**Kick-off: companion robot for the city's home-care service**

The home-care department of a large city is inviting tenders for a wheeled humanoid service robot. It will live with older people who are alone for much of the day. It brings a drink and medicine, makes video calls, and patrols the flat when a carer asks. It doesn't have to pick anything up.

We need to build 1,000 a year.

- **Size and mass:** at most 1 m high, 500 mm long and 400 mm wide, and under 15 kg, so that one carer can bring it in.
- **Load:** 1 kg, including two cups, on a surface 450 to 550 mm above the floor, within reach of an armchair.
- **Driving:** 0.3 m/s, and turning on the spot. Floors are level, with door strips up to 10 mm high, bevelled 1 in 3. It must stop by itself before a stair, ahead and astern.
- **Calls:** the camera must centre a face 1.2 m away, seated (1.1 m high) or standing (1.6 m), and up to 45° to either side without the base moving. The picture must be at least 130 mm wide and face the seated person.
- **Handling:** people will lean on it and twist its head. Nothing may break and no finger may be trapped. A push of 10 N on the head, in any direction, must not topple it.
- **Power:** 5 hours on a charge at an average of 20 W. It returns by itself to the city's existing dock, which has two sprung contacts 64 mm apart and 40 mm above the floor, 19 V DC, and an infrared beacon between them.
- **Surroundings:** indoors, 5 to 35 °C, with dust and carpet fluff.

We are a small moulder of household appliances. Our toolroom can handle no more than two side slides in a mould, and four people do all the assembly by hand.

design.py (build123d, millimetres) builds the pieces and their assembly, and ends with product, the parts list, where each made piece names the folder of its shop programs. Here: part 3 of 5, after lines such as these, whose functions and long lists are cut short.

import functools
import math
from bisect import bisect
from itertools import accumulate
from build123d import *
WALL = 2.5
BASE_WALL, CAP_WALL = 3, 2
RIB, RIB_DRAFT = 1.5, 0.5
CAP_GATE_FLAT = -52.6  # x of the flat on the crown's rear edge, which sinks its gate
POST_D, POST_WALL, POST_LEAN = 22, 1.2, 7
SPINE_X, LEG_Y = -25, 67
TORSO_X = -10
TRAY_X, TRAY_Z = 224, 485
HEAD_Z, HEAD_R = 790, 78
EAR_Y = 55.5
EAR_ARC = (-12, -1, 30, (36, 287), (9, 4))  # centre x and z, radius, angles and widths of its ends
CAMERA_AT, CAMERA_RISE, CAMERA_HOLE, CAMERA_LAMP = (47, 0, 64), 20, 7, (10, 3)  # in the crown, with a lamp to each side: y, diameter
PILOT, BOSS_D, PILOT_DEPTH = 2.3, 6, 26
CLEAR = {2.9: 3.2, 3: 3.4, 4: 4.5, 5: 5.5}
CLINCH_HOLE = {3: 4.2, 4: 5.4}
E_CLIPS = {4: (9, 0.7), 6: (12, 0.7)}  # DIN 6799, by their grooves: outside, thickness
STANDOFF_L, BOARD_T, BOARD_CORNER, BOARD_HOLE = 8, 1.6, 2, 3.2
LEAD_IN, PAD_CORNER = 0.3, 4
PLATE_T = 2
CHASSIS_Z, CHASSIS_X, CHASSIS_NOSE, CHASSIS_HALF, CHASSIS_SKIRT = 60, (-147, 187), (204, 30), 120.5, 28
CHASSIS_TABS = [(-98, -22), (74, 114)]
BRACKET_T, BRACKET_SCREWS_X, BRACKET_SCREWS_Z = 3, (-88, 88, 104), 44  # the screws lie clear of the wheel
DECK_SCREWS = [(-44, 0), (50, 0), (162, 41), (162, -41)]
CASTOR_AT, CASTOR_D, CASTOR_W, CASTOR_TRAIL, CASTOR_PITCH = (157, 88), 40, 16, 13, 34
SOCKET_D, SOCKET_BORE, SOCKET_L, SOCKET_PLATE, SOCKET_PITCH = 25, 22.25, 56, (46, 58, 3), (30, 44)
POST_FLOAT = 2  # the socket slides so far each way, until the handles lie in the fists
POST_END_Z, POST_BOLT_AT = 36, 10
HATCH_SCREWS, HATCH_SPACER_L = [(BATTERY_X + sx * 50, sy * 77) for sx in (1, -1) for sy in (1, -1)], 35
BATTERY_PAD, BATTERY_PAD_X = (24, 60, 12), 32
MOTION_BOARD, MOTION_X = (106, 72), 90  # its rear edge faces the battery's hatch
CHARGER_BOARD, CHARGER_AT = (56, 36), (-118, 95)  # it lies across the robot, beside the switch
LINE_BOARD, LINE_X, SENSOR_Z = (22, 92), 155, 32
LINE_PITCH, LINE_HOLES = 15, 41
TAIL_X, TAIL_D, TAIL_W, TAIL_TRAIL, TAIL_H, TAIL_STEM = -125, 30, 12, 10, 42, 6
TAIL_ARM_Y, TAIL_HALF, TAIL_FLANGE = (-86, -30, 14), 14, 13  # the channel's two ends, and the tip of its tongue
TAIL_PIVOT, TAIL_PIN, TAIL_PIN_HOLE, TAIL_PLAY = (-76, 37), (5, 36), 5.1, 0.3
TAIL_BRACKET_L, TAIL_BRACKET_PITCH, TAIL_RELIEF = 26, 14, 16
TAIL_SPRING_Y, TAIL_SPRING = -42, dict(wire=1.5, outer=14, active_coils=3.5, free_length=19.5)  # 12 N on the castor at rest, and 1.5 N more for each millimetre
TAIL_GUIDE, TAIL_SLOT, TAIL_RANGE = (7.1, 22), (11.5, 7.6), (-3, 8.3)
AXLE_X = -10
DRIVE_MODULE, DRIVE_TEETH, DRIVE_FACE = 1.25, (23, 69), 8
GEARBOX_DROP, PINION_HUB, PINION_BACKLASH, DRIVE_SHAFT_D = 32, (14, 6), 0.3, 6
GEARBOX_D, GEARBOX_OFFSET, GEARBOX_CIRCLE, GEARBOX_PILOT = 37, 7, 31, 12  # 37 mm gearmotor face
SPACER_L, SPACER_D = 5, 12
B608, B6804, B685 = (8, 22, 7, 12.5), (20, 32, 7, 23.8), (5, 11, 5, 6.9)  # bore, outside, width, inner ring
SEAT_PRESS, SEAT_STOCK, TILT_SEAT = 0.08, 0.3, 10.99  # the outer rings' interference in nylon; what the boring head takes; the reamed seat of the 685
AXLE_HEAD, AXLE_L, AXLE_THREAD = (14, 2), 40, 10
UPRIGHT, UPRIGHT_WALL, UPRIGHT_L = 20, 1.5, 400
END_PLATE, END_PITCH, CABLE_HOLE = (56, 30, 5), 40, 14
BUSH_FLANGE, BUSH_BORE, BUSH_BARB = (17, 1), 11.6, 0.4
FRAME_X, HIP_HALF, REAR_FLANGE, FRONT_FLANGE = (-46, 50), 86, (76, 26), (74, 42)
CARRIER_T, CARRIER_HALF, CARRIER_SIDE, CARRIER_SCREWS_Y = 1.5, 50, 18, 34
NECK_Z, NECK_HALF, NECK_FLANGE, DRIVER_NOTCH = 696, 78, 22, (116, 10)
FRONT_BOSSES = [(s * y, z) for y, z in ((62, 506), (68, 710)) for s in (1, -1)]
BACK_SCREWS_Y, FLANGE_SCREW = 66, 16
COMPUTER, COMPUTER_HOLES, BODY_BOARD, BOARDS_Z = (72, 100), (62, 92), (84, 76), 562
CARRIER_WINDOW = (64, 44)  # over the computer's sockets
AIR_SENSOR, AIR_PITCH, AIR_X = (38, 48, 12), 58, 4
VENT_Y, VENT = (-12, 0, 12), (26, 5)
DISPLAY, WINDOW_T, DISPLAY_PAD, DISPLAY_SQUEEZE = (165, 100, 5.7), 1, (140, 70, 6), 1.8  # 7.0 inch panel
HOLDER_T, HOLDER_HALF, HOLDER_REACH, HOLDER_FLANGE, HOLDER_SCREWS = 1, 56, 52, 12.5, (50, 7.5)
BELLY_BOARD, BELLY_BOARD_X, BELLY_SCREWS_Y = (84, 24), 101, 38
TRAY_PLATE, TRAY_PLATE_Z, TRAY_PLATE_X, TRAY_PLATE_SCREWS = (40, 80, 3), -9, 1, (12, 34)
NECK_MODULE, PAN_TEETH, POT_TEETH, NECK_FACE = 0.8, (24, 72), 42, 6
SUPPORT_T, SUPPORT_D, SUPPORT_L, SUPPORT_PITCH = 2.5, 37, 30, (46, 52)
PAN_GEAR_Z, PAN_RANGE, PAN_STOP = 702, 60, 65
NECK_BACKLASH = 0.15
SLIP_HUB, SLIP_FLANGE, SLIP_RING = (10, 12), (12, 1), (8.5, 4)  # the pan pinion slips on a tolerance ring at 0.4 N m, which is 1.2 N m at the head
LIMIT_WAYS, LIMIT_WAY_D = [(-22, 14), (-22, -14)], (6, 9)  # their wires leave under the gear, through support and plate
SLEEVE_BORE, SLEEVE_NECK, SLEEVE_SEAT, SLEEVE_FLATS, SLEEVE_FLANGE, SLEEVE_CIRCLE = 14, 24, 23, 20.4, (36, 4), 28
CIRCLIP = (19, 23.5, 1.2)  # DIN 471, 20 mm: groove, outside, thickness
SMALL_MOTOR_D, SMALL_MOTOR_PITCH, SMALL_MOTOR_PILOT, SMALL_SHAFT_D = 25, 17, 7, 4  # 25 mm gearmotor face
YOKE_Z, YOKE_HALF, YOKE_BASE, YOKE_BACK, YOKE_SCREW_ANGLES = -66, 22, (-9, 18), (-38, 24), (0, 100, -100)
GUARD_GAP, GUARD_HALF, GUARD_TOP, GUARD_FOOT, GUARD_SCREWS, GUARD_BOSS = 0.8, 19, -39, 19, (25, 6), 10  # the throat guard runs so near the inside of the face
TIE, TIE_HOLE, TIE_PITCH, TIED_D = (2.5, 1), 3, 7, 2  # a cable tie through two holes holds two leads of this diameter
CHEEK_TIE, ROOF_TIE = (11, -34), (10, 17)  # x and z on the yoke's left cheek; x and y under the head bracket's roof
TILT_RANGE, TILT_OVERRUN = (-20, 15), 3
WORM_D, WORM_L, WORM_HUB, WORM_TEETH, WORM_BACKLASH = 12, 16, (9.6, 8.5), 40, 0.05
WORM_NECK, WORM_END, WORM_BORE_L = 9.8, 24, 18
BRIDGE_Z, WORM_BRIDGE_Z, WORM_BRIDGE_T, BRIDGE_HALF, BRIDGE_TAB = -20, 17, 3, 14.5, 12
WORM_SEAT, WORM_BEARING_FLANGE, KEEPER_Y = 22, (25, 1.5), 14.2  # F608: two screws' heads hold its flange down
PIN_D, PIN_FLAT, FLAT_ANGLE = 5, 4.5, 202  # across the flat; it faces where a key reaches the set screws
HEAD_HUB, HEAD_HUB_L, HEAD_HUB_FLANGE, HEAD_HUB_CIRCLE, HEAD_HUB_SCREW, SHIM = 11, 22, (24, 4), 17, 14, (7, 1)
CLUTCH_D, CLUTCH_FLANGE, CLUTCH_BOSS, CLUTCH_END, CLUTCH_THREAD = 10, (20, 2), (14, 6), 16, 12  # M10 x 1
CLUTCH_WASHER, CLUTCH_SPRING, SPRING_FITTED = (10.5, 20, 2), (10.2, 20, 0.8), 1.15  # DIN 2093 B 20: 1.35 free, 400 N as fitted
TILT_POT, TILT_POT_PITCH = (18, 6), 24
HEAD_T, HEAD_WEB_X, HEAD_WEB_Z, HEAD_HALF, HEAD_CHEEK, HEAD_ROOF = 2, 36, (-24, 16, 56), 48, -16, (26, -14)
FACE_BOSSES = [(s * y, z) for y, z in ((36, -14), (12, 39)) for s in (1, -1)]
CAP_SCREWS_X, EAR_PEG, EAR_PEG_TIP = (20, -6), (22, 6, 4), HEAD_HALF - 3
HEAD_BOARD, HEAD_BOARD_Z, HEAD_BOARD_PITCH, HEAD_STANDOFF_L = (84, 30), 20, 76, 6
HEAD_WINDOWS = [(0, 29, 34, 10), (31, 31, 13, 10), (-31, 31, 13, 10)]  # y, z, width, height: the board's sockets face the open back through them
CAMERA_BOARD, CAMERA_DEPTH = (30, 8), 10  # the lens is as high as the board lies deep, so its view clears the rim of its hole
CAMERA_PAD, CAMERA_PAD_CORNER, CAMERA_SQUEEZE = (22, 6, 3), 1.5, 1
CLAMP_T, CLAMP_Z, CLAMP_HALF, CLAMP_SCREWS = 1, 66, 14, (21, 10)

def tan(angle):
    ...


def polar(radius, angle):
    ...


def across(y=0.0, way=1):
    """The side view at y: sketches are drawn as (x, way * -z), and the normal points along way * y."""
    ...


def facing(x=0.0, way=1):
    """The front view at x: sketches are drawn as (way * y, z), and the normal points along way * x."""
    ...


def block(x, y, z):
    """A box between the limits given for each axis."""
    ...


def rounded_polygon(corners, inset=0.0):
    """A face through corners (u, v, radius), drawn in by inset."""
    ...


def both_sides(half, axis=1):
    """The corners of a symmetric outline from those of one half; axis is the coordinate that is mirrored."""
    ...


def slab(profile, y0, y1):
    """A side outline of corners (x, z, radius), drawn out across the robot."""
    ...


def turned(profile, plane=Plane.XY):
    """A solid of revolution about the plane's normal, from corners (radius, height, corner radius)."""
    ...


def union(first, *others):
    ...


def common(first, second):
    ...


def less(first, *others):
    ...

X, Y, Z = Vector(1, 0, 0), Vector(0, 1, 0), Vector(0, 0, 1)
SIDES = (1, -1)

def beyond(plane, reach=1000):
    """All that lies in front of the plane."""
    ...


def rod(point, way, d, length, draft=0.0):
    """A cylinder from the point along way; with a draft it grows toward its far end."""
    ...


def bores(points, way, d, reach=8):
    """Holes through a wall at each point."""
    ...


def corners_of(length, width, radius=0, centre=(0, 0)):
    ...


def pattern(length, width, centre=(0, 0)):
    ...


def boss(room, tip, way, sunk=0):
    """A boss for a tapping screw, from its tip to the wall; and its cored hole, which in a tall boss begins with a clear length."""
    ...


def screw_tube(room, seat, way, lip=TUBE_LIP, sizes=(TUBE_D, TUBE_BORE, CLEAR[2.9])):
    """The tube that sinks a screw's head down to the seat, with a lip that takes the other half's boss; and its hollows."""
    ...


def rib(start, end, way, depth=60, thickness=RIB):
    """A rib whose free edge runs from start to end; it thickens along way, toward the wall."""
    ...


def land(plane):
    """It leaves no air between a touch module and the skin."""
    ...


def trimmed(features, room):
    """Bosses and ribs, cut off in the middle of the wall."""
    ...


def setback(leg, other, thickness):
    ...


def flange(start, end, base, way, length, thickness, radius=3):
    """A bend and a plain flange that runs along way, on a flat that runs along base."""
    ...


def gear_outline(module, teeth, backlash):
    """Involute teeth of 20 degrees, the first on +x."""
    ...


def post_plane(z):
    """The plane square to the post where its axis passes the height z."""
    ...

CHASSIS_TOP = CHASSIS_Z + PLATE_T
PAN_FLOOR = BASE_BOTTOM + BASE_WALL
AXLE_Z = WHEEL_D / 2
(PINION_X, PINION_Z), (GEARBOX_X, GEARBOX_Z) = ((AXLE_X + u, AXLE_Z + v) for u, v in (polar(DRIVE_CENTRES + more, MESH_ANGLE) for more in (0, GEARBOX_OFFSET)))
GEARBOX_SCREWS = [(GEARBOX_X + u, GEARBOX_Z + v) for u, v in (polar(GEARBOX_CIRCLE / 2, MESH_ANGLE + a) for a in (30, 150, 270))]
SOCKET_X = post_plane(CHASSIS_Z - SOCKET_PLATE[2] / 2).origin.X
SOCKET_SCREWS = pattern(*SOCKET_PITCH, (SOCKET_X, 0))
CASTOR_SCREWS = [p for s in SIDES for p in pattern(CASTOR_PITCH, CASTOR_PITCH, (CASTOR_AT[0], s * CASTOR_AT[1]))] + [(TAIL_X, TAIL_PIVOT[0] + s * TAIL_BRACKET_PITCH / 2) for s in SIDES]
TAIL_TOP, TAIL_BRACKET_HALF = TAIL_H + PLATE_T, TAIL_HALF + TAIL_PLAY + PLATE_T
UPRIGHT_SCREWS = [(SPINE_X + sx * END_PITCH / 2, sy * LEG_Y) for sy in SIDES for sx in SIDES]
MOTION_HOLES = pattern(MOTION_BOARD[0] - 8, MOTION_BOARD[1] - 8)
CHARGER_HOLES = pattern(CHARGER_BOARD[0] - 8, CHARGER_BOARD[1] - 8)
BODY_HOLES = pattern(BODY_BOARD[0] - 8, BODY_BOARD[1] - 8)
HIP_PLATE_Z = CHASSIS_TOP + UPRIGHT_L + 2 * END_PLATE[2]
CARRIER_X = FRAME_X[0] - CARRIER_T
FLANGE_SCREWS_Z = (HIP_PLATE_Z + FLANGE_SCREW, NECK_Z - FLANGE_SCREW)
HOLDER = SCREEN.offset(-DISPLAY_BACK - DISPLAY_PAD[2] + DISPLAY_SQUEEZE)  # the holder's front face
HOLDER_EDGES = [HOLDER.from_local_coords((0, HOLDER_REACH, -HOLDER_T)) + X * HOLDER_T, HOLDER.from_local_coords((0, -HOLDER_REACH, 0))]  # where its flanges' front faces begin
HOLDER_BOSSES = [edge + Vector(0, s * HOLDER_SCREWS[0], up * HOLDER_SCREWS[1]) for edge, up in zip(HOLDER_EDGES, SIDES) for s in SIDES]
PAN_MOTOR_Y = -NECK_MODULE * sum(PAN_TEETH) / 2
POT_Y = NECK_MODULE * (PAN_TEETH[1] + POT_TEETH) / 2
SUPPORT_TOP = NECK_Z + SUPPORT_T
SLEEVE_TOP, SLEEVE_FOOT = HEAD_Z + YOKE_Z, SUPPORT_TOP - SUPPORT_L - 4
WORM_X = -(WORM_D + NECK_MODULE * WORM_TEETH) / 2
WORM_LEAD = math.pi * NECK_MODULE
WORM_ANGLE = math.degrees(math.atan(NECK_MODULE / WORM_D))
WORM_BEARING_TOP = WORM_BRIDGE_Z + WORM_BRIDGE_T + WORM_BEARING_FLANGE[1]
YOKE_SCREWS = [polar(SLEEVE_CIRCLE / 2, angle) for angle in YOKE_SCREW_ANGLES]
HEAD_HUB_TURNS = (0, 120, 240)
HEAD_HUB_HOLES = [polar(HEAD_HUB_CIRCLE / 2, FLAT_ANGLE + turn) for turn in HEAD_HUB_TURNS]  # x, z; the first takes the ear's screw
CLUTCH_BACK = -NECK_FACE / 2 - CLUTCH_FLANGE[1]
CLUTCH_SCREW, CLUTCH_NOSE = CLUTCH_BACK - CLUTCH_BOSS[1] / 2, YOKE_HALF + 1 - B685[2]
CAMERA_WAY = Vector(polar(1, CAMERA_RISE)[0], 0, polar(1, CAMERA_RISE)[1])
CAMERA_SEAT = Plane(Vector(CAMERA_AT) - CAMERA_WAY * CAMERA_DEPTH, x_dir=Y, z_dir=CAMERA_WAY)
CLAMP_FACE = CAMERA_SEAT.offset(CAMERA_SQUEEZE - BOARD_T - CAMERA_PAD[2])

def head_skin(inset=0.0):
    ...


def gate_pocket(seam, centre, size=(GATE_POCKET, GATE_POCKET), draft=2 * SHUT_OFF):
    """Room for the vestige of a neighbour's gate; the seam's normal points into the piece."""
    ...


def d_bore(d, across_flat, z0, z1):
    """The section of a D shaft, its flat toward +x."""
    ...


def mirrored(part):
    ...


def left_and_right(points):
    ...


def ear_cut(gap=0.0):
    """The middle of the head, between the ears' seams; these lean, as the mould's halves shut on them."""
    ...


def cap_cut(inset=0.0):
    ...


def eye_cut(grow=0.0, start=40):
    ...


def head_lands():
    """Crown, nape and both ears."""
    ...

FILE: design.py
def camera_holes():
    """Start and diameter of the holes for the camera's lens and lamps."""
    y, d = CAMERA_LAMP
    return [(CAMERA_SEAT.from_local_coords((u, 0, CAMERA_DEPTH + 4)), size) for u, size in ((0, CAMERA_HOLE), (y, d), (-y, d))]


def crown_cap_moulding():
    """Tinted, and clear to infrared. The camera's board is clamped against two ribs."""
    bosses = [boss(head_skin(CAP_WALL), tip, Z) for tip in [*((x, 0, HEAD_WEB_Z[2]) for x in CAP_SCREWS_X), *left_and_right([(*CLAMP_SCREWS, CLAMP_Z)])]]
    y, z = CAMERA_BOARD[0] / 2 - 1.5, HEAD_WEB_Z[2] + 1
    ribs = [common(rib((30, s * y, z), (56, s * y, z), Z, 20, 1.2), beyond(CAMERA_SEAT)) for s in SIDES]
    with BuildPart() as cap:
        add(less(common(head_skin(), cap_cut(0.25)), head_skin(CAP_WALL), beyond(facing(CAP_GATE_FLAT, -1))))
        add(trimmed([b for b, _ in bosses] + ribs + [land(head_lands()[0])], head_skin(CAP_WALL / 2)))
        add([hole for _, hole in bosses], mode=Mode.SUBTRACT)
    return cap.part


def make_crown_cap():
    with BuildPart() as cap:
        add(crown_cap_moulding())
        add([rod(point, -CAMERA_WAY, d, CAMERA_DEPTH + 4) for point, d in camera_holes()], mode=Mode.SUBTRACT)  # drilled
    return cap.part


@functools.cache
def make_left_eye():
    """A diffusing lens, cemented by its flange behind the face."""
    with BuildPart() as lens:
        add(less(common(head_skin(WALL), eye_cut(2)), head_skin(WALL + 1.2)))
        add(less(common(head_skin(0.6), eye_cut(-0.2)), head_skin(WALL + 0.6)))
    return lens.part


def make_right_eye():
    return mirrored(make_left_eye())


def ear_arc_cut(grow=0.0):
    x, z, radius, (first, last), (wide, narrow) = EAR_ARC
    point = lambda k, side: Vector(*polar(radius + side * (wide + (narrow - wide) * k / 2 + 2 * grow) / 2, first + (last - first) * k / 2))
    tip = lambda k, way, width: Vector(*polar(radius, first + (last - first) * k / 2)) + Vector(*polar(width / 2 + grow, first + (last - first) * k / 2 + way * 90))
    edges = [Edge.make_three_point_arc(*(point(k, side) for k in range(3))) for side in SIDES]
    edges += [Edge.make_three_point_arc(point(k, 1), tip(k, way, width), point(k, -1)) for k, way, width in ((0, -1, wide), (2, 1, narrow))]
    return Solid.extrude(Plane((x, 90, z), x_dir=(1, 0, 0), z_dir=(0, -1, 0)) * Face(Wire.combine(edges)[0]), (0, -40, 0))


EAR_SEAT = Vector(HEAD_HUB_HOLES[0][0], HEAD_HALF, HEAD_HUB_HOLES[0][1])
BACK_GATE = Vector(0, EAR_Y, -math.sqrt((HEAD_R - WALL / 2) ** 2 - EAR_Y**2))


def ear_pocket():
    """In the left ear's rim, inside the collar, where the head's back has its gate."""
    return gate_pocket(across(BACK_GATE.Y), (BACK_GATE.X, -BACK_GATE.Z))


@functools.cache
def ear_shell():
    """Its screw lies sunk in its middle; a peg in the head bracket keeps it from turning."""
    tube, hollows = screw_tube(head_skin(WALL), EAR_SEAT, Y, 0)
    x, z, d = EAR_PEG
    with BuildPart() as ear:
        add(less(common(head_skin(), beyond(across(40))), ear_cut(0.3), head_skin(WALL)))
        add(trimmed([tube, rod((x, EAR_PEG_TIP, z), Y, d - 0.3, 36, RIB_DRAFT), land(head_lands()[2])], head_skin(WALL - 0.7)))
        add([*hollows, less(ear_arc_cut(0.2), head_skin(1))], mode=Mode.SUBTRACT)
    return ear.part


def make_left_ear():
    with BuildPart() as ear:
        add(ear_shell())
        add(ear_pocket(), mode=Mode.SUBTRACT)
    return ear.part


def make_right_ear():
    return mirrored(ear_shell())


@functools.cache
def make_left_ear_arc():
    with BuildPart() as arc:
        add(common(head_skin(-0.8), ear_arc_cut()))
        add(head_skin(1), mode=Mode.SUBTRACT)
    return arc.part


def make_right_ear_arc():
    return mirrored(make_left_ear_arc())


# ======================================================================== Sheet and tube, but for the post and the window


def make_chassis():
    (x0, x1), (nose, neck), edge = CHASSIS_X, CHASSIS_NOSE, CHASSIS_HALF - 2 * PLATE_T
    outline = [(nose, neck, 6), (x1, neck, 4), (x1, edge, 10), (GEARBOX_X + 14, edge), (GEARBOX_X + 14, 90, 4), (GEARBOX_X - 14, 90, 4), (GEARBOX_X - 14, edge), (x0, edge, 20)]
    with BuildPart() as chassis:
        with BuildSketch(Plane.XY.offset(CHASSIS_Z)):
            add(rounded_polygon(both_sides(outline)))
            for d, points in ((CLINCH_HOLE[4], CASTOR_SCREWS + SOCKET_SCREWS), (CLEAR[5], UPRIGHT_SCREWS), (CLEAR[2.9] + 0.4, DECK_SCREWS + HATCH_SCREWS), (SOCKET_D + 1 + 2 * POST_FLOAT, [(SOCKET_X, 0)]),
                              (TAIL_GUIDE[0], [(TAIL_X, TAIL_SPRING_Y)]), (TAIL_RELIEF, [(TAIL_X, -3)]), (CABLE_HOLE, [(SPINE_X, s * LEG_Y) for s in SIDES])):
                with Locations(*points):
                    Circle(d / 2, mode=Mode.SUBTRACT)
        extrude(amount=PLATE_T)
        for s in SIDES:
            for a, b in CHASSIS_TABS:
                add(flange((a, s * CHASSIS_HALF, CHASSIS_TOP), (b, s * CHASSIS_HALF, CHASSIS_TOP), -Y * s, -Z, CHASSIS_SKIRT, PLATE_T))
        add(bores([(x, s * CHASSIS_HALF, BRACKET_SCREWS_Z) for x in BRACKET_SCREWS_X for s in SIDES], Y, CLINCH_HOLE[4]), mode=Mode.SUBTRACT)
    return chassis.part


def make_tail_bracket():
    """A fork under the chassis, in which the tail arm swings."""
    (y, z), half = TAIL_PIVOT, TAIL_BRACKET_L / 2
    with BuildPart() as bracket:
        with BuildSketch(Plane((TAIL_X, y, CHASSIS_Z - PLATE_T))):
            Rectangle(2 * TAIL_BRACKET_HALF - 4 * PLATE_T, TAIL_BRACKET_L)
            with GridLocations(0, TAIL_BRACKET_PITCH, 1, 2):
                Circle(CLEAR[4] / 2, mode=Mode.SUBTRACT)
        extrude(amount=PLATE_T)
        for s in SIDES:
            x = TAIL_X + s * TAIL_BRACKET_HALF
            add(flange((x, y - half, CHASSIS_Z), (x, y + half, CHASSIS_Z), -X * s, -Z, CHASSIS_Z - TAIL_TOP + TAIL_FLANGE, PLATE_T, 8))
        add(bores([(TAIL_X, y, z)], X, TAIL_PIN_HOLE, TAIL_BRACKET_HALF + 1), mode=Mode.SUBTRACT)
    return bracket.part

def make_tail_arm():
    """A channel with the castor on its tongue. The tongue's tip stops on a rubber buffer, and the head of the spring guide's screw stops it from dropping."""
    (y0, y1, tip), flat = TAIL_ARM_Y, TAIL_HALF - 2 * PLATE_T
    with BuildPart() as arm:
        with BuildSketch(Plane((TAIL_X, 0, TAIL_H))):
            add(rounded_polygon(both_sides([(flat, y0), (flat, tip, 5)], 0)))
            Circle(TAIL_STEM / 2 + 0.2, mode=Mode.SUBTRACT)
            with Locations((0, TAIL_SPRING_Y)):
                SlotOverall(*TAIL_SLOT, rotation=90, mode=Mode.SUBTRACT)
        extrude(amount=PLATE_T)
        for s in SIDES:
            add(flange((TAIL_X + s * TAIL_HALF, y0, TAIL_TOP), (TAIL_X + s * TAIL_HALF, y1, TAIL_TOP), -X * s, -Z, TAIL_FLANGE, PLATE_T, 5))
        add(bores([(TAIL_X, *TAIL_PIVOT)], X, TAIL_PIN_HOLE, TAIL_HALF + 1), mode=Mode.SUBTRACT)
    return arm.part


def make_tail_spring():
    return ring(TAIL_SPRING["outer"], TAIL_SPRING["outer"] - 2 * TAIL_SPRING["wire"], 0, CHASSIS_Z - TAIL_TOP)


def make_wheel_bracket():
    """It holds motor and axle at their centre distance. Drawn flat: its x and y are the robot's x and z."""
    x0, x1, low, high = BRACKET_SCREWS_X[0] - 10, BRACKET_SCREWS_X[-1] + 10, PAN_FLOOR + 1.5, CHASSIS_Z
    with BuildPart() as bracket:
        with BuildSketch():
            add(rounded_polygon([(x0, 34, 4), (GEARBOX_X - 36, 34, 10), (GEARBOX_X - 22, low, 10), (GEARBOX_X + 22, low, 10), (GEARBOX_X + 36, 34, 10), (x1, 34, 4), (x1, high, 4), (GEARBOX_X + 16, high + 4, 20),
                                 (AXLE_X + 6, AXLE_Z + 15, 14), (AXLE_X - 12, AXLE_Z + 12, 10), (AXLE_X - 40, high, 20), (x0, high, 4)]))
            for d, points in ((B608[0], [(AXLE_X, AXLE_Z)]), (GEARBOX_PILOT + 0.1, [(PINION_X, PINION_Z)]), (CLEAR[3], GEARBOX_SCREWS), (CLEAR[4], [(x, BRACKET_SCREWS_Z) for x in BRACKET_SCREWS_X])):
                with Locations(*points):
                    Circle(d / 2, mode=Mode.SUBTRACT)
        extrude(amount=BRACKET_T)
    return bracket.part


def make_socket_plate():
    length, width, thickness = SOCKET_PLATE
    with BuildPart() as plate:
        with BuildSketch():
            RectangleRounded(length, width, 5)
            Circle(SOCKET_D / 2 + 0.35, mode=Mode.SUBTRACT)
            with GridLocations(*SOCKET_PITCH, 2, 2):
                SlotCenterToCenter(2 * POST_FLOAT, CLEAR[4], mode=Mode.SUBTRACT)
        extrude(amount=thickness)
    return plate.part


def make_socket_tube():
    with BuildPart() as tube:
        with BuildSketch():
            Circle(SOCKET_D / 2)
            Circle(SOCKET_BORE / 2, mode=Mode.SUBTRACT)
        extrude(amount=SOCKET_L)
        add(bores([(0, 0, POST_BOLT_AT)], Y, CLEAR[5], SOCKET_D), mode=Mode.SUBTRACT)
    return tube.part


POST_L = (TRAY_Z + TRAY_PLATE_Z - TRAY_PLATE[2] - POST_END_Z) / polar(1, POST_LEAN)[0]


def make_post():
    """Its top is mitred for the level plate under the tray."""
    with BuildPart() as post:
        with BuildSketch():
            Circle(POST_D / 2)
            Circle(POST_D / 2 - POST_WALL, mode=Mode.SUBTRACT)
        extrude(amount=POST_L + 5)
        split(bisect_by=Plane((0, 0, POST_L), z_dir=(-tan(POST_LEAN), 0, 1)), keep=Keep.BOTTOM)
        add(bores([(0, 0, POST_BOLT_AT)], Y, CLEAR[5], POST_D), mode=Mode.SUBTRACT)
    return post.part


def make_tray_plate():
    length, width, thickness = TRAY_PLATE
    with BuildPart() as plate:
        with BuildSketch():
            RectangleRounded(length, width, 6)
            with GridLocations(2 * TRAY_PLATE_SCREWS[0], 2 * TRAY_PLATE_SCREWS[1], 2, 2):
                Circle(CLEAR[3] / 2, mode=Mode.SUBTRACT)
            with Locations((post_plane(TRAY_Z + TRAY_PLATE_Z).origin.X - TRAY_X - TRAY_PLATE_X, 0)):
                Circle(CABLE_HOLE / 2, mode=Mode.SUBTRACT)
        extrude(amount=thickness)
    return plate.part


def make_upright():
    with BuildPart() as tube:
        with BuildSketch():
            RectangleRounded(UPRIGHT, UPRIGHT, 2 * UPRIGHT_WALL)
            RectangleRounded(UPRIGHT - 2 * UPRIGHT_WALL, UPRIGHT - 2 * UPRIGHT_WALL, UPRIGHT_WALL, mode=Mode.SUBTRACT)
        extrude(amount=UPRIGHT_L)
    return tube.part


def make_end_plate():
    length, width, thickness = END_PLATE
    with BuildPart() as plate:
        with BuildSketch():
            RectangleRounded(length, width, 6)
            Circle(CABLE_HOLE / 2, mode=Mode.SUBTRACT)
            with GridLocations(END_PITCH, 0, 2, 1):
                Circle(5 / 2, mode=Mode.SUBTRACT)  # M5
        extrude(amount=thickness)
    return plate.part


def rear_flange_holes(z):
    return [h for y, d in ((CARRIER_SCREWS_Y, CLINCH_HOLE[4]), (BACK_SCREWS_Y, CLINCH_HOLE[3])) for h in bores(left_and_right([(FRAME_X[0], y, z)]), X, d)]


def make_hip_plate():
    (back, front), root = FRAME_X, 2 * PLATE_T
    with BuildPart() as plate:
        with BuildSketch(Plane.XY.offset(HIP_PLATE_Z)):
            add(rounded_polygon(corners_of(front - back - 2 * root, 2 * HIP_HALF, 6, ((back + front) / 2, 0))))
            for d, points in ((CLEAR[5], [(x - TORSO_X, y) for x, y in UPRIGHT_SCREWS]), (CABLE_HOLE, [(SPINE_X - TORSO_X, s * LEG_Y) for s in SIDES]), (CLINCH_HOLE[3], [(AIR_X, s * AIR_PITCH / 2) for s in SIDES])):
                with Locations(*points):
                    Circle(d / 2, mode=Mode.SUBTRACT)
            with Locations(*[(AIR_X, y) for y in VENT_Y]):
                SlotOverall(*VENT, mode=Mode.SUBTRACT)
        extrude(amount=PLATE_T)
        for x, base, (half, height) in ((back, X, REAR_FLANGE), (front, -X, FRONT_FLANGE)):
            add(flange((x, -half, HIP_PLATE_Z), (x, half, HIP_PLATE_Z), base, Z, height, PLATE_T))
        add(rear_flange_holes(FLANGE_SCREWS_Z[0]) + bores([(front, y, z) for y, z in FRONT_BOSSES[:2]], X, CLEAR[3] + 0.4), mode=Mode.SUBTRACT)
    return plate.part


def make_chest_carrier():
    """It lies behind the flanges of hip and neck plate, and comes out to the back with computer and board."""
    x, low, high, short = CARRIER_X, HIP_PLATE_Z + 6, NECK_Z - 6, REAR_FLANGE[1] - 2
    with BuildPart() as carrier:
        with BuildSketch(facing(x)):
            add(rounded_polygon(corners_of(2 * CARRIER_HALF - 4 * CARRIER_T, high - low, 0, (0, (low + high) / 2))))
            for d, points in ((CLEAR[4], [(s * CARRIER_SCREWS_Y, z) for s in SIDES for z in FLANGE_SCREWS_Z]), (CLINCH_HOLE[3], [(y, BOARDS_Z + z) for y, z in pattern(*COMPUTER_HOLES) + BODY_HOLES])):
                with Locations(*points):
                    Circle(d / 2, mode=Mode.SUBTRACT)
            with Locations((0, BOARDS_Z + 76)):
                RectangleRounded(*CARRIER_WINDOW, 8, mode=Mode.SUBTRACT)
            with Locations((0, BOARDS_Z - 64)):  # the cables' way
                SlotOverall(44, 16, mode=Mode.SUBTRACT)
        extrude(amount=CARRIER_T)
        for s in SIDES:
            add(flange((x, s * CARRIER_HALF, low + short), (x, s * CARRIER_HALF, high - short), -Y * s, X, CARRIER_SIDE, CARRIER_T))
    return carrier.part


def make_neck_plate():
    (back, front), root, axis = FRAME_X, 2 * PLATE_T, -TORSO_X
    with BuildPart() as plate:
        with BuildSketch(Plane.XY.offset(NECK_Z - PLATE_T)):
            add(rounded_polygon(corners_of(front - back - 2 * root, 2 * NECK_HALF, 1.5, ((back + front) / 2, 0))))
            for d, points in ((SUPPORT_D + 1, [(axis, 0)]), (SMALL_MOTOR_D + 2, [(axis, PAN_MOTOR_Y)]), (20, [(axis, POT_Y)]), (CLINCH_HOLE[3], pattern(*SUPPORT_PITCH, (axis, 0))), (LIMIT_WAY_D[1], [(axis + x, y) for x, y in LIMIT_WAYS])):
                with Locations(*points):
                    Circle(d / 2, mode=Mode.SUBTRACT)
        extrude(amount=PLATE_T)
        add(flange((back, -REAR_FLANGE[0], NECK_Z), (back, REAR_FLANGE[0], NECK_Z), X, -Z, REAR_FLANGE[1], PLATE_T))
        add(flange((front, -FRONT_FLANGE[0], NECK_Z - PLATE_T), (front, FRONT_FLANGE[0], NECK_Z - PLATE_T), -X, Z, NECK_FLANGE, PLATE_T))
        add(rear_flange_holes(FLANGE_SCREWS_Z[1]) + bores([(front, y, z) for y, z in FRONT_BOSSES[2:]], X, CLEAR[3] + 0.4), mode=Mode.SUBTRACT)
        with BuildSketch(facing(front)):  # a driver reaches the screws of display and body sensor from the back
            with Locations((0, NECK_Z - PLATE_T + NECK_FLANGE)):
                RectangleRounded(DRIVER_NOTCH[0], 2 * DRIVER_NOTCH[1], 3)
        extrude(amount=-PLATE_T, mode=Mode.SUBTRACT)
    return plate.part


def make_display_holder():
    reach = HOLDER_REACH - setback(HOLDER.y_dir, -Z, HOLDER_T)
    top, bottom = HOLDER_EDGES[0] - X * HOLDER_T, HOLDER_EDGES[1]
    with BuildPart() as holder:
        with BuildSketch(HOLDER):
            Rectangle(2 * HOLDER_HALF, 2 * reach)
            with Locations((0, -43)):  # the flat cable's way
                SlotOverall(40, 8, mode=Mode.SUBTRACT)
        extrude(amount=-HOLDER_T)
        for s in SIDES:
            add(flange(top + Y * (s * (2 * HOLDER_SCREWS[0] - HOLDER_HALF)), top + Y * (s * HOLDER_HALF), -HOLDER.y_dir, Z, HOLDER_FLANGE, HOLDER_T))
        add(flange(bottom - Y * HOLDER_HALF, bottom + Y * HOLDER_HALF, HOLDER.y_dir, -Z, HOLDER_FLANGE, HOLDER_T))
        add(bores(HOLDER_BOSSES, X, CLEAR[3], 1.2), mode=Mode.SUBTRACT)
    return holder.part


def make_yoke_base():
    """Its nose carries the throat guard."""
    (back, front), half, (x, y) = YOKE_BASE, YOKE_HALF - PLATE_T, GUARD_SCREWS
    with BuildPart() as base:
        with BuildSketch():
            add(rounded_polygon(both_sides([(x + 5, y + 5, 4), (front, y + 5, 1), (front, half), (back, half)])))
            Circle(SLEEVE_BORE / 2, mode=Mode.SUBTRACT)
            with Locations(*YOKE_SCREWS, (x, y), (x, -y)):
                Circle(CLEAR[3] / 2, mode=Mode.SUBTRACT)
        extrude(amount=PLATE_T)
    return base.part


def make_yoke_cheek():
    """Drawn flat about the tilt axis: its x and y are the robot's x and z. Its front edge is the hard stop of the tilt, both ways."""
    web, nose, foot, waist = HEAD_WEB_X - HEAD_T, 3, YOKE_Z - PLATE_T, YOKE_Z + 10
    down, up = polar(1, TILT_RANGE[1] + TILT_OVERRUN), polar(1, TILT_OVERRUN - TILT_RANGE[0])
    front, (back, high) = web * down[0] + HEAD_WEB_Z[0] * down[1], YOKE_BACK
    top = (web - nose - (front - nose) * up[0]) / up[1] + nose
    with BuildPart() as cheek:
        with BuildSketch():
            add(rounded_polygon([(YOKE_BASE[1], foot, 1), (YOKE_BASE[1], waist, 6), (front, -40, 10), (front, top, nose), (4, top, 10), (WORM_X, high, 10),
                                 (back, high, 4), (back, -high, 6), (YOKE_BASE[0], waist, 6), (YOKE_BASE[0], foot, 1)]))
            Circle(TILT_SEAT / 2, mode=Mode.SUBTRACT)
            with GridLocations(0, TILT_POT_PITCH, 1, 2):
                Circle(CLEAR[3] / 2, mode=Mode.SUBTRACT)
            with Locations(CHEEK_TIE), GridLocations(TIE_PITCH, 0, 2, 1):
                Circle(TIE_HOLE / 2, mode=Mode.SUBTRACT)
            for z, thickness in ((BRIDGE_Z, PLATE_T), (WORM_BRIDGE_Z, WORM_BRIDGE_T)):
                with Locations((WORM_X, z + thickness / 2)):
                    Rectangle(BRIDGE_TAB + 0.2, thickness + 0.2, mode=Mode.SUBTRACT)
        extrude(amount=PLATE_T)
    return cheek.part


def bridge(thickness, seat, screw_hole, screw_y):
    """A plate whose tabs are welded into the yoke's cheeks. The seats of both bridges are then reamed in line, from the tilt bearings' seats."""
    with BuildPart() as plate:
        with BuildSketch():
            RectangleRounded(2 * BRIDGE_HALF, 2 * (YOKE_HALF - PLATE_T), 1)
            Rectangle(BRIDGE_TAB, 2 * YOKE_HALF)
            Circle(seat / 2, mode=Mode.SUBTRACT)
            with GridLocations(0, 2 * screw_y, 1, 2):
                Circle(screw_hole / 2, mode=Mode.SUBTRACT)
        extrude(amount=thickness)
    return plate.part


def make_motor_bridge():
    return bridge(PLATE_T, SMALL_MOTOR_PILOT, CLEAR[3], SMALL_MOTOR_PITCH / 2)


def make_worm_bridge():
    """Its bearing takes the worm's thrust both ways."""
    return bridge(WORM_BRIDGE_T, WORM_SEAT, 3, KEEPER_Y)  # M3


def make_head_bracket():
    (low, shoulder, roof), (roof_half, roof_end), root = HEAD_WEB_Z, HEAD_ROOF, 2 * HEAD_T
    with BuildPart() as bracket:
        with BuildSketch(facing(HEAD_WEB_X)):
            add(rounded_polygon(both_sides([(HEAD_HALF - root, low), (HEAD_HALF - root, 30, 6), (roof_half + 8, roof - root, 4)], 0)))
            for d, points in ((CLEAR[3], FACE_BOSSES), (CLINCH_HOLE[3], [(s * HEAD_BOARD_PITCH / 2, HEAD_BOARD_Z) for s in SIDES])):
                with Locations(*points):
                    Circle(d / 2, mode=Mode.SUBTRACT)
            for y, z, width, height in HEAD_WINDOWS:
                with Locations((y, z)):
                    RectangleRounded(width, height, 1.5, mode=Mode.SUBTRACT)
        extrude(amount=-HEAD_T)
        for s in SIDES:
            add(flange((HEAD_WEB_X, s * HEAD_HALF, low), (HEAD_WEB_X, s * HEAD_HALF, shoulder), -Y * s, -X, HEAD_WEB_X - HEAD_CHEEK, HEAD_T, 12))
        add(flange((HEAD_WEB_X, -roof_half, roof), (HEAD_WEB_X, roof_half, roof), -Z, -X, HEAD_WEB_X - roof_end, HEAD_T, 10))
        for d, points in ((PIN_D + 1, [(0, 0)]), (CLEAR[3], HEAD_HUB_HOLES), (EAR_PEG[2] + 0.1, [EAR_PEG[:2]])):
            add(bores(left_and_right([(x, HEAD_HALF, z) for x, z in points]), Y, d, 3), mode=Mode.SUBTRACT)
        add(bores([(x, 0, roof) for x in CAP_SCREWS_X], Z, CLEAR[3], 3), mode=Mode.SUBTRACT)
        add(bores([(ROOF_TIE[0] + s * TIE_PITCH / 2, ROOF_TIE[1], roof) for s in SIDES], Z, TIE_HOLE, 3), mode=Mode.SUBTRACT)
    return bracket.part


def make_camera_clamp():
    """Screwed under the crown cap, it presses the camera on its ribs through a foam pad."""
    (x, y), down = CLAMP_SCREWS, -CLAMP_FACE.y_dir
    edge = CLAMP_FACE.origin + down * ((CLAMP_Z - CLAMP_FACE.origin.Z) / down.Z)
    front, back = edge.X - setback(-X, down, CLAMP_T), x - 4
    with BuildPart() as clamp:
        with BuildSketch(Plane.XY.offset(CLAMP_Z)):
            add(rounded_polygon(both_sides([(front, CLAMP_HALF), (back, CLAMP_HALF, 3), (back, BOSS_D / 2 + 1, 1), (CAP_SCREWS_X[0] + BOSS_D / 2 + 1, BOSS_D / 2 + 1, 3)])))
            with Locations((x, y), (x, -y)):
                Circle(CLEAR[2.9] / 2, mode=Mode.SUBTRACT)
        extrude(amount=-CLAMP_T)
        add(flange(edge - Y * CLAMP_HALF, edge + Y * CLAMP_HALF, -X, down, (edge - CLAMP_FACE.origin).length + CAMERA_PAD[1] / 2 - 0.5, CLAMP_T, 1.5))
    return clamp.part


def flat_piece(length, width, thickness, radius, holes=(), d=BOARD_HOLE):
    with BuildPart() as piece:
        with BuildSketch():
            RectangleRounded(length, width, radius)
            if holes:
                with Locations(*holes):
                    Circle(d / 2, mode=Mode.SUBTRACT)
        extrude(amount=thickness)
    return piece.part


def make_screen_window():
    return flat_piece(*DISPLAY[:2], WINDOW_T, 2)


def make_display_pad():
    return flat_piece(*DISPLAY_PAD, PAD_CORNER)


def make_camera_pad():
    return flat_piece(*CAMERA_PAD, CAMERA_PAD_CORNER)


def make_battery_pad():
    return flat_piece(*BATTERY_PAD, PAD_CORNER)


# ======================================================================== Boards, bare

LINE_BOARD_HOLES = [(0, s * LINE_HOLES) for s in SIDES]
HEAD_BOARD_HOLES = [(s * HEAD_BOARD_PITCH / 2, 0) for s in SIDES]
BELLY_BOARD_HOLES = [(s * BELLY_SCREWS_Y, 0) for s in SIDES]

# The keyed plugs on each board: x, y, turn
MOTION_PLUGS = {
    "battery": (-36, 0, 270), "switch": (-20, 2, 270), "charger": (-19, 22.25, 90), "power": (-19, -13, 270), "bus": (-17, -32, 180), "left motor": (-9, 17, 90), "right motor": (-9, -17, 90),
    "front ranger": (49, 14, 270), "line": (49, 0, 270), "tray ranger": (49, -14, 270),
    **{f"{side} {name}": (9 * k - 6, s * 32, 90 - s * 90) for side, s in zip(("left", "right"), SIDES) for k, name in enumerate(("beacon", "rear drop", "rear ranger", "side drop", "front drop", "corner ranger"))},
}
CHARGER_PLUGS = {"jack": (13.5, 10, 0), "dock": (11, 0.5, 270), "outlet": (21, 0, 90)}
BODY_PLUGS = {
    "tilt motor": (-27, 32, 0), "pan motor": (-17, 32, 180), "tilt angle": (-7, 32, 0), "head": (2, 24, 0), "pan angle": (3, 32, 0), "left limit": (13, 32, 0), "right limit": (23, 32, 0),
    "left shoulder touch": (-37, 20, 90), "left chest touch": (-37, 9, 90), "left rump touch": (-37, -2, 90), "right shoulder touch": (37, 20, 270), "right chest touch": (37, 9, 270), "right rump touch": (37, -2, 270),
    "power": (-26, -32, 180), "computer": (-14, -32, 180), "serial": (2, -32, 180), "belly": (14, -32, 180), "bus": (25, -32, 180),
}
HEAD_PLUGS = {"right touch": (-31, 11, 0), "crown touch": (-10, 9, 0), "nape touch": (0, 9, 0), "trunk": (10, 9, 0), "left touch": (31, 11, 0)}  # on its back
BELLY_PLUG, LINE_PLUG = (24, -6, 0), (-7.5, 0, 90)
BATTERY_VOLTS, CHARGER_VOLTS = 11.1, 19


def make_charger_board():
    return flat_piece(*CHARGER_BOARD, BOARD_T, BOARD_CORNER, CHARGER_HOLES)


def make_motion_board():
    return flat_piece(*MOTION_BOARD, BOARD_T, BOARD_CORNER, MOTION_HOLES)


def make_line_board():
    return flat_piece(*LINE_BOARD, BOARD_T, BOARD_CORNER, LINE_BOARD_HOLES)


def make_body_board():
    return flat_piece(*BODY_BOARD, BOARD_T, BOARD_CORNER, BODY_HOLES)


def make_head_board():
    return flat_piece(*HEAD_BOARD, BOARD_T, BOARD_CORNER, HEAD_BOARD_HOLES)


def make_belly_board():
    return flat_piece(*BELLY_BOARD, BOARD_T, BOARD_CORNER, BELLY_BOARD_HOLES)


# ======================================================================== Turned pieces
# Each outline runs from the free end to the chuck, as (diameter, z).

AXLE_OUTLINE = [(6.4, AXLE_L), (B608[0] - 0.02, AXLE_L - 0.8), (B608[0] - 0.02, BRACKET_T), (B608[0] + 0.03, BRACKET_T - 0.3), (B608[0] + 0.03, 0), (AXLE_HEAD[0], 0), (AXLE_HEAD[0], -AXLE_HEAD[1])]
SPACER_OUTLINE = [(SPACER_D - 0.6, SPACER_L), (SPACER_D, SPACER_L - 0.3), (SPACER_D, 0)]
DRIVE_PINION = dict(module=DRIVE_MODULE, teeth=DRIVE_TEETH[0], face=DRIVE_FACE + 1, hub=PINION_HUB, bore=DRIVE_SHAFT_D, backlash=PINION_BACKLASH)
SLIP_HUB_OUTLINE = [(SLIP_HUB[0] - 1, SLIP_HUB[1]), (SLIP_HUB[0] - 0.03, SLIP_HUB[1] - 0.5), (SLIP_HUB[0] - 0.03, 0), (SLIP_FLANGE[0], 0), (SLIP_FLANGE[0], -SLIP_FLANGE[1])]
SLIP_GROOVE, SLIP_SCREW_Z = [(NECK_FACE + s * (SLIP_RING[1] + 0.1)) / 2 for s in (-1, 1)], (NECK_FACE + SLIP_HUB[1]) / 2
SLEEVE_L, SLEEVE_JOURNAL, SLEEVE_GEAR = SLEEVE_TOP - SLEEVE_FOOT, SLEEVE_TOP - SUPPORT_TOP, SLEEVE_TOP - PAN_GEAR_Z - NECK_FACE
SLEEVE_SHOULDER, SLEEVE_GROOVE = SLEEVE_GEAR + NECK_FACE + 0.1, SLEEVE_JOURNAL + SUPPORT_L
SLEEVE_OUTLINE = [(B6804[0] - 1.2, SLEEVE_L), (B6804[0] - 0.01, SLEEVE_L - 0.6), (B6804[0] - 0.01, SLEEVE_SHOULDER), (SLEEVE_SEAT - 0.6, SLEEVE_SHOULDER), (SLEEVE_SEAT, SLEEVE_SHOULDER - 0.3), (SLEEVE_SEAT, SLEEVE_GEAR),
                  (SLEEVE_NECK, SLEEVE_GEAR), (SLEEVE_NECK, SLEEVE_FLANGE[1]), (SLEEVE_FLANGE[0], SLEEVE_FLANGE[1]), (SLEEVE_FLANGE[0], 0)]
GEAR_SPACER_L, GEAR_SPACER_BORE = SLEEVE_JOURNAL - SLEEVE_SHOULDER, B6804[0] + 0.05
GEAR_SPACER_OUTLINE = [(SLEEVE_SEAT - 0.6, GEAR_SPACER_L), (SLEEVE_SEAT, GEAR_SPACER_L - 0.3), (SLEEVE_SEAT, 0)]
PIN_L = 2 * (HEAD_HALF - HEAD_T) - 1
PIN_OUTLINE = [(PIN_D - 1, PIN_L / 2), (PIN_D - 0.01, PIN_L / 2 - 0.5), (PIN_D - 0.01, 0.5 - PIN_L / 2), (PIN_D - 1, -PIN_L / 2)]
HEAD_HUB_OUTLINE = [(B685[3] - 0.1, HEAD_HUB_L), (B685[3] - 0.1, HEAD_HUB_L - 1), (HEAD_HUB - 1, HEAD_HUB_L - 1), (HEAD_HUB, HEAD_HUB_L - 1.5), (HEAD_HUB, HEAD_HUB_FLANGE[1]), (HEAD_HUB_FLANGE[0], HEAD_HUB_FLANGE[1]), (HEAD_HUB_FLANGE[0], 0)]
WORM_TIP, WORM_ROOT, WORM_GROOVE = WORM_D + 2 * NECK_MODULE, WORM_D - 2.5 * NECK_MODULE, 0.6  # the groove's width at its root
WORM_JOURNAL, WORM_SHOULDER = B608[0] + 0.006, WORM_BEARING_TOP - B608[2]  # k5
WORM_OUTLINE = [(B608[0] - 1, WORM_END), (WORM_JOURNAL, WORM_END - 0.5), (WORM_JOURNAL, WORM_SHOULDER), (WORM_NECK, WORM_SHOULDER), (WORM_NECK, WORM_L / 2), (WORM_TIP, WORM_L / 2 - 1.5),
                (WORM_TIP, 1.5 - WORM_L / 2), (WORM_HUB[0], -WORM_L / 2), (WORM_HUB[0], -WORM_L / 2 - WORM_HUB[1])]
WORM_CLIP = 6
WORM_SCREW_Z = -WORM_L / 2 - WORM_HUB[1] / 2
WORM_WHEEL_D = NECK_MODULE * (WORM_TEETH + 2)
CLUTCH_OUTLINE = [(B685[3] - 0.1, CLUTCH_NOSE), (B685[3] - 0.1, CLUTCH_END), (CLUTCH_D - 1.4, CLUTCH_END), (CLUTCH_D - 0.03, CLUTCH_END - 0.7), (CLUTCH_D - 0.03, -NECK_FACE / 2),
                  (CLUTCH_FLANGE[0], -NECK_FACE / 2), (CLUTCH_FLANGE[0], CLUTCH_BACK), (CLUTCH_BOSS[0], CLUTCH_BACK), (CLUTCH_BOSS[0], CLUTCH_BACK - CLUTCH_BOSS[1])]
CONTACT_L = 9
CONTACT_OUTLINE = [(3, CONTACT_L), (4, CONTACT_L - 0.5), (4, 0), (14, 0), (14, -2)]


def lathed(outline, bore=0.0, lead_in=0.0):
    """The solid inside an outline; its bore has a lead-in at the free end."""
    top, foot = outline[0][1], outline[-1][1]
    inside = [(bore / 2, foot), (bore / 2, top - lead_in), (bore / 2 + lead_in, top)] if lead_in else [(bore / 2, foot), (bore / 2, top)]
    with BuildPart() as part:
        with BuildSketch(Plane.XZ):
            Polygon(*[(d / 2, z) for d, z in outline][::-1], *inside[::-1], align=None)
        revolve(axis=Axis.Z)
    return part.part


def make_stub_axle():
    """Pressed into the bracket from inside; M8 at its end."""
    return lathed(AXLE_OUTLINE)


def make_axle_spacer():
    return lathed(SPACER_OUTLINE, B608[0] + 0.2)


def pinion_hub(face, hub, **_):
    """The outline of a pinion's hub, and the height of its set screw."""
    return [(hub[0] - 1, face + hub[1]), (hub[0], face + hub[1] - 0.5), (hub[0], face)], face + hub[1] / 2


def hobbed_pinion(module, teeth, face, hub, bore, backlash):
    outline, screw_z = pinion_hub(face, hub)
    with BuildPart() as pinion:
        add(lathed([*outline, (hub[0], 0)], bore, LEAD_IN))
        extrude(gear_outline(module, teeth, backlash).cut(Face(Wire.make_circle(bore / 2 + 1))), amount=face, dir=Z)
        add(rod((0, 0, screw_z), X, 3, hub[0]), mode=Mode.SUBTRACT)  # M3 set screw on the shaft's flat
    return pinion.part


def make_drive_pinion():
    return hobbed_pinion(**DRIVE_PINION)


def make_pan_pinion():
    """It is pressed over the tolerance ring, down to the hub's flange."""
    with BuildPart() as pinion:
        extrude(gear_outline(NECK_MODULE, PAN_TEETH[0], NECK_BACKLASH), amount=NECK_FACE)
        Hole(SLIP_HUB[0] / 2)
        chamfer(pinion.edges().filter_by(GeomType.CIRCLE).group_by(SortBy.LENGTH)[-1].sort_by(Axis.Z)[0], LEAD_IN)
    return pinion.part


def make_slip_hub():
    with BuildPart() as hub:
        add(lathed(SLIP_HUB_OUTLINE, SMALL_SHAFT_D, LEAD_IN))
        add(ring(SLIP_FLANGE[0], SLIP_RING[0], *SLIP_GROOVE), mode=Mode.SUBTRACT)
        add(rod((0, 0, SLIP_SCREW_Z), X, 3, SLIP_HUB[0]), mode=Mode.SUBTRACT)  # M3 set screw on the shaft's flat
    return hub.part


def make_pan_sleeve():
    """Its origin lies in the face of its flange, and its z points down the neck."""
    with BuildPart() as sleeve:
        add(lathed(SLEEVE_OUTLINE, SLEEVE_BORE, 0.5))
        with BuildSketch(Plane.XY.offset(SLEEVE_GROOVE)):
            Circle(B6804[0])
            Circle(CIRCLIP[0] / 2, mode=Mode.SUBTRACT)
        extrude(amount=CIRCLIP[2] + 0.1, mode=Mode.SUBTRACT)
        add([block((-15, 15), (s * SLEEVE_FLATS / 2, s * 15), (SLEEVE_GEAR, SLEEVE_SHOULDER)) for s in SIDES], mode=Mode.SUBTRACT)  # flats for the gear
        add(bores([(x, y, 0) for x, y in YOKE_SCREWS], Z, 3, SLEEVE_FLANGE[1]), mode=Mode.SUBTRACT)  # M3
    return sleeve.part


def make_gear_spacer():
    """Bonded on the sleeve, it keeps the pan gear on its flats, and stands on the upper bearing's inner ring."""
    return lathed(GEAR_SPACER_OUTLINE, GEAR_SPACER_BORE)


def make_tilt_pin():
    """Its flat takes the set screws of three hubs, wherever they come to lie, and turns the potentiometer."""
    with BuildPart() as pin:
        add(lathed(PIN_OUTLINE))
        add(block((PIN_FLAT - PIN_D / 2, PIN_D), (-PIN_D, PIN_D), (-PIN_L, PIN_L)), mode=Mode.SUBTRACT)
    return pin.part


def head_hub_holes():
    return [polar(HEAD_HUB_CIRCLE / 2, angle) for angle in HEAD_HUB_TURNS]


def make_head_hub():
    """It goes on the tilt pin first, so that the pin lines up both hubs before they are screwed to the head bracket."""
    with BuildPart() as hub:
        add(lathed(HEAD_HUB_OUTLINE, PIN_D, LEAD_IN))
        add(rod((0, 0, HEAD_HUB_SCREW), X, 3, HEAD_HUB), mode=Mode.SUBTRACT)  # M3 set screw on the pin's flat
        add(bores([(x, y, 0) for x, y in head_hub_holes()], Z, 3, HEAD_HUB_FLANGE[1]), mode=Mode.SUBTRACT)  # M3
    return hub.part


def make_worm():
    """One start, right-handed; it locks itself. Its origin lies level with the wheel's axis."""
    depth = (WORM_TIP - WORM_ROOT) / 2 + 0.2
    wide = WORM_GROOVE / 2 + depth * tan(20)
    section = Face(Wire.make_polygon([(WORM_ROOT / 2, 0, -WORM_GROOVE / 2), (WORM_ROOT / 2 + depth, 0, -wide), (WORM_ROOT / 2 + depth, 0, wide), (WORM_ROOT / 2, 0, WORM_GROOVE / 2)]))
    turn = Solid.sweep(section, Wire([Edge.make_helix(WORM_LEAD, WORM_LEAD, WORM_D / 2)]), is_frenet=True)
    (_, foot), reamed, drilled = WORM_OUTLINE[-1], SMALL_SHAFT_D / 2, SMALL_SHAFT_D / 2 - 0.1
    bore = turned([(0, 0), (reamed, 0), (reamed, WORM_BORE_L), (drilled, WORM_BORE_L), (drilled, WORM_BORE_L + 1), (0, WORM_BORE_L + 1 + drilled / tan(59))], Plane.XY.offset(foot))
    with BuildPart() as worm:
        add(lathed(WORM_OUTLINE))
        add([bore, ring(WORM_TIP, WORM_CLIP, WORM_BEARING_TOP, WORM_BEARING_TOP + E_CLIPS[WORM_CLIP][1] + 0.05)], mode=Mode.SUBTRACT)
        for k in range(-4, 4):
            add(turn.moved(Pos(0, 0, k * WORM_LEAD)), mode=Mode.SUBTRACT, clean=False)
        add(rod((0, 0, WORM_SCREW_Z), -X, 3, WORM_HUB[0]), mode=Mode.SUBTRACT, clean=False)  # M3 set screw on the shaft's flat
    return worm.part


def make_worm_wheel():
    twist = math.degrees(NECK_FACE * tan(WORM_ANGLE) / (NECK_MODULE * WORM_TEETH / 2))
    outline = gear_outline(NECK_MODULE, WORM_TEETH, WORM_BACKLASH).outer_wire()
    with BuildPart() as wheel:
        add(Solid.make_loft([outline.moved(Pos(0, 0, s * NECK_FACE / 2) * Rot(0, 0, s * twist / 2)) for s in (-1, 1)], ruled=True))
        Hole(CLUTCH_D / 2)
    return wheel.part


def make_clutch_hub():
    """A disc spring presses the worm wheel on its flange. The nut is set so that the wheel slips at 1 N m, and a hand on the head can't strip the teeth."""
    with BuildPart() as hub:
        add(lathed(CLUTCH_OUTLINE, PIN_D, LEAD_IN))
        add(rod((0, 0, CLUTCH_SCREW), X, 4, CLUTCH_BOSS[0]), mode=Mode.SUBTRACT)  # M4 set screw on the pin's flat
    return hub.part


def make_dock_contact():
    """A stud that the dock's spring meets; M4."""
    return lathed(CONTACT_OUTLINE)


# ======================================================================== Bought parts, modelled simply

SCREW_HEADS = {"TAPPING": {2.9: (5.5, 2.4)}, "ISO7045": {3: (5.6, 2.4)}, "DIN967": {3: (7.5, 2.35)}, "ISO7380": {3: (5.7, 1.65), 4: (7.6, 2.2), 5: (9.5, 2.75)}}
CLINCH_BODIES = {3: (6.3, 1.5), 4: (7.9, 2)}
DRIVE_MOTOR = dict(gearbox=26, can=(33, 44), encoder=(32, 12), pilot=6, shaft=21)
PAN_MOTOR, TILT_MOTOR = dict(length=52, shaft=18), dict(length=37, shaft=20)

@functools.cache
def screw(standard, d, length):
    head, height = SCREW_HEADS[standard][d]
    tip = [(0, -length), (0.3, -length), (d / 2, 0.8 * d - length)] if standard == "TAPPING" else [(0, -length), (0.38 * d, -length), (d / 2, 0.12 * d - length)]
    shoulder = 0.15 if standard == "ISO7380" else 0.45
    with BuildPart() as part:
        add(turned([*tip, (d / 2, 0), (head / 2, 0), (head / 2, shoulder * height), (0.4 * head, 0.75 * height), (0.26 * head, height), (0, height)]))
        with BuildSketch(Plane.XY.offset(height)):
            if standard == "ISO7380":
                RegularPolygon(0.3 * d, 6, major_radius=False)
            else:
                Rectangle(0.45 * head, 0.6)
                Rectangle(0.6, 0.45 * head)
        extrude(amount=-0.55 * height, mode=Mode.SUBTRACT)
    return part.part


def ring(outside, bore, z0, z1):
    return lathed([(outside, z1), (outside, z0)], bore)


def nut(d, flats, height, collar=0.0):
    with BuildPart() as part:
        with BuildSketch():
            RegularPolygon(flats / 2, 6, major_radius=False)
        extrude(amount=height)
        if collar:
            add(lathed([(0.8 * flats, height + collar), (0.94 * flats, height)]))
        Hole(d / 2)
    return part.part


def disc_spring():
    """As fitted: its rim lies on z = 0."""
    (bore, outside, thickness), land = CLUTCH_SPRING, 0.6
    inner, outer, rise = bore / 2, outside / 2, SPRING_FITTED - thickness
    return turned([(outer - land, 0), (outer, 0), (outer, thickness), (inner + land, SPRING_FITTED), (inner, SPRING_FITTED), (inner, rise)])


def snap_bush():
    """Its slit barb passes a sheet and an end plate."""
    shank, grip = CABLE_HOLE - 0.2, PLATE_T + END_PLATE[2] + 0.1
    with BuildPart() as bush:
        add(lathed([BUSH_FLANGE, (BUSH_FLANGE[0], 0), (shank, 0), (shank, -grip), (CABLE_HOLE + 2 * BUSH_BARB, -grip), (shank - 0.6, -grip - 2.5)], BUSH_BORE))
        with Locations((0, 0, -0.5)):
            for size in ((2, 20), (20, 2)):
                Box(*size, 12, align=(Align.CENTER, Align.CENTER, Align.MAX), mode=Mode.SUBTRACT)
    return bush.part


def clinch_nut(d):
    body, height = CLINCH_BODIES[d]
    return lathed([(body, height), (body, 0), (CLINCH_HOLE[d], 0), (CLINCH_HOLE[d], -0.9)], d)


def bearing_rings(size, rim=None):
    bore, outside, width, inner = size
    outline = [(rim[0], width), (rim[0], width - rim[1]), (outside, width - rim[1]), (outside, 0)] if rim else [(outside, width), (outside, 0)]
    return ring(inner, bore, 0, width), lathed(outline, inner + 0.1)


def drive_motor():
    """Case and output. The origin lies on the shaft, in the gearbox's face; the gearbox's middle lies toward -y."""
    m, middle = DRIVE_MOTOR, Vector(0, -GEARBOX_OFFSET, 0)
    with BuildPart() as case:
        add([rod(middle, -Z, GEARBOX_D, m["gearbox"]), rod(middle, -Z, m["can"][0], m["gearbox"] + m["can"][1]), rod(middle, -Z, m["encoder"][0], m["gearbox"] + m["can"][1] + m["encoder"][1]), rod((0, 0, 0), Z, GEARBOX_PILOT, m["pilot"])])
        add([rod((0, 0, -8), Z, 6.04, 20), *(rod(p, -Z, 3, 5) for p in DRIVE_MOTOR_HOLES)], mode=Mode.SUBTRACT)
    return case.part, union(rod((0, 0, -8), Z, 5.99, 8 + m["pilot"] + 1), d_bore(5.99, 5.5, m["pilot"], m["shaft"]))


DRIVE_MOTOR_HOLES = [Vector(u, v - GEARBOX_OFFSET, 0) for u, v in (polar(GEARBOX_CIRCLE / 2, a) for a in range(0, 360, 60))]
SMALL_MOTOR_HOLES = [Vector(s * SMALL_MOTOR_PITCH / 2, 0, 0) for s in SIDES]


def small_motor(length, shaft):
    """Case and output of a 25 mm gearmotor."""
    with BuildPart() as case:
        add(lathed([(SMALL_MOTOR_PILOT, 2.5), (SMALL_MOTOR_PILOT, 0), (SMALL_MOTOR_D, 0), (SMALL_MOTOR_D, -0.42 * length), (SMALL_MOTOR_D - 0.6, -0.42 * length), (SMALL_MOTOR_D - 0.6, -length)]))
        add([rod((0, 0, -6), Z, 4.04, 10), *(rod(p, -Z, 3, 5) for p in SMALL_MOTOR_HOLES)], mode=Mode.SUBTRACT)
    return case.part, union(rod((0, 0, -6), Z, 3.99, 9), d_bore(3.99, 3.5, 2, shaft))


def pan_potentiometer():
    """Case and shaft of a 16 mm potentiometer with an M7 bush."""
    with BuildPart() as case:
        add(lathed([(7, 5), (7, 0), (16.5, 0), (16.5, -9)]))
        add(block((-7, 7), (6, 13), (-8, -6)))
        add(rod((0, 0, -4), Z, 6.04, 10), mode=Mode.SUBTRACT)
    return case.part, union(rod((0, 0, -4), Z, 5.99, 10), d_bore(5.99, 4.5, 5, 13))


def tilt_potentiometer():
    """Case and rotor of a hollow-shaft potentiometer on two feet."""
    d, height = TILT_POT
    with BuildPart() as case:
        with BuildSketch(Plane.XY.offset(2.5)):
            Circle(d / 2)
            SlotCenterToCenter(TILT_POT_PITCH, 6)
        extrude(amount=height)
        add([rod((s * TILT_POT_PITCH / 2, 0, 0), Z, 6, 3) for s in SIDES])
        add([rod((0, 0, 0), Z, 9.04, 10), *(rod((s * TILT_POT_PITCH / 2, 0, 0), Z, 3, 6) for s in SIDES)], mode=Mode.SUBTRACT)
    return case.part, less(rod((0, 0, 2.5), Z, 9, height), d_bore(PIN_D + 0.02, PIN_FLAT + 0.02, 0, 2 * height))


def castor_plate():
    """The origin lies on the face that meets the chassis."""
    with BuildPart() as plate:
        with BuildSketch():
            RectangleRounded(CASTOR_PITCH + 10, CASTOR_PITCH + 10, 4)
            with GridLocations(CASTOR_PITCH, CASTOR_PITCH, 2, 2):
                Circle(CLEAR[4] / 2, mode=Mode.SUBTRACT)
        extrude(amount=-2)
        add(lathed([(29, -2), (29, -6), (8, -6), (8, -10), (13, -10), (13, -11.5)]))
    return plate.part


def castor_stem():
    """The origin lies on the face that meets the tail arm."""
    return lathed([(TAIL_STEM - 1, 7), (TAIL_STEM, 6.5), (TAIL_STEM, 0), (22, 0), (22, -4), (8, -4), (8, -8), (12, -8), (12, -9.5)])


def castor_fork(crown, top, width, trail, drop):
    """Two legs from a crown at the height top down to an axle."""
    half = width / 2 + 1
    with BuildPart() as fork:
        add(slab([(10, top), (10, top - 10, 4), (6 - trail, -drop - 6, 5), (-6 - trail, -drop - 6, 5), (-trail - 2, top - 16, 6), (-10, top)], -half - 1.5, half + 1.5))
        add(block((-50, 50), (-half, half), (-99, top - 3.9)), mode=Mode.SUBTRACT)
        add([*bores([(-trail, 0, -drop)], Y, 6, half + 2.5), rod((0, 0, top), -Z, crown, 3.9)])
        add(rod((0, 0, top), -Z, 8.1, 5), mode=Mode.SUBTRACT)
    return fork.part


def castor_wheel(d, width):
    half = width / 2
    return turned([(3.03, -half - 0.9), (6, -half - 0.9), (6, -half), (d / 2, -half, 4), (d / 2, half, 4), (6, half), (6, half + 0.9), (3.03, half + 0.9)])
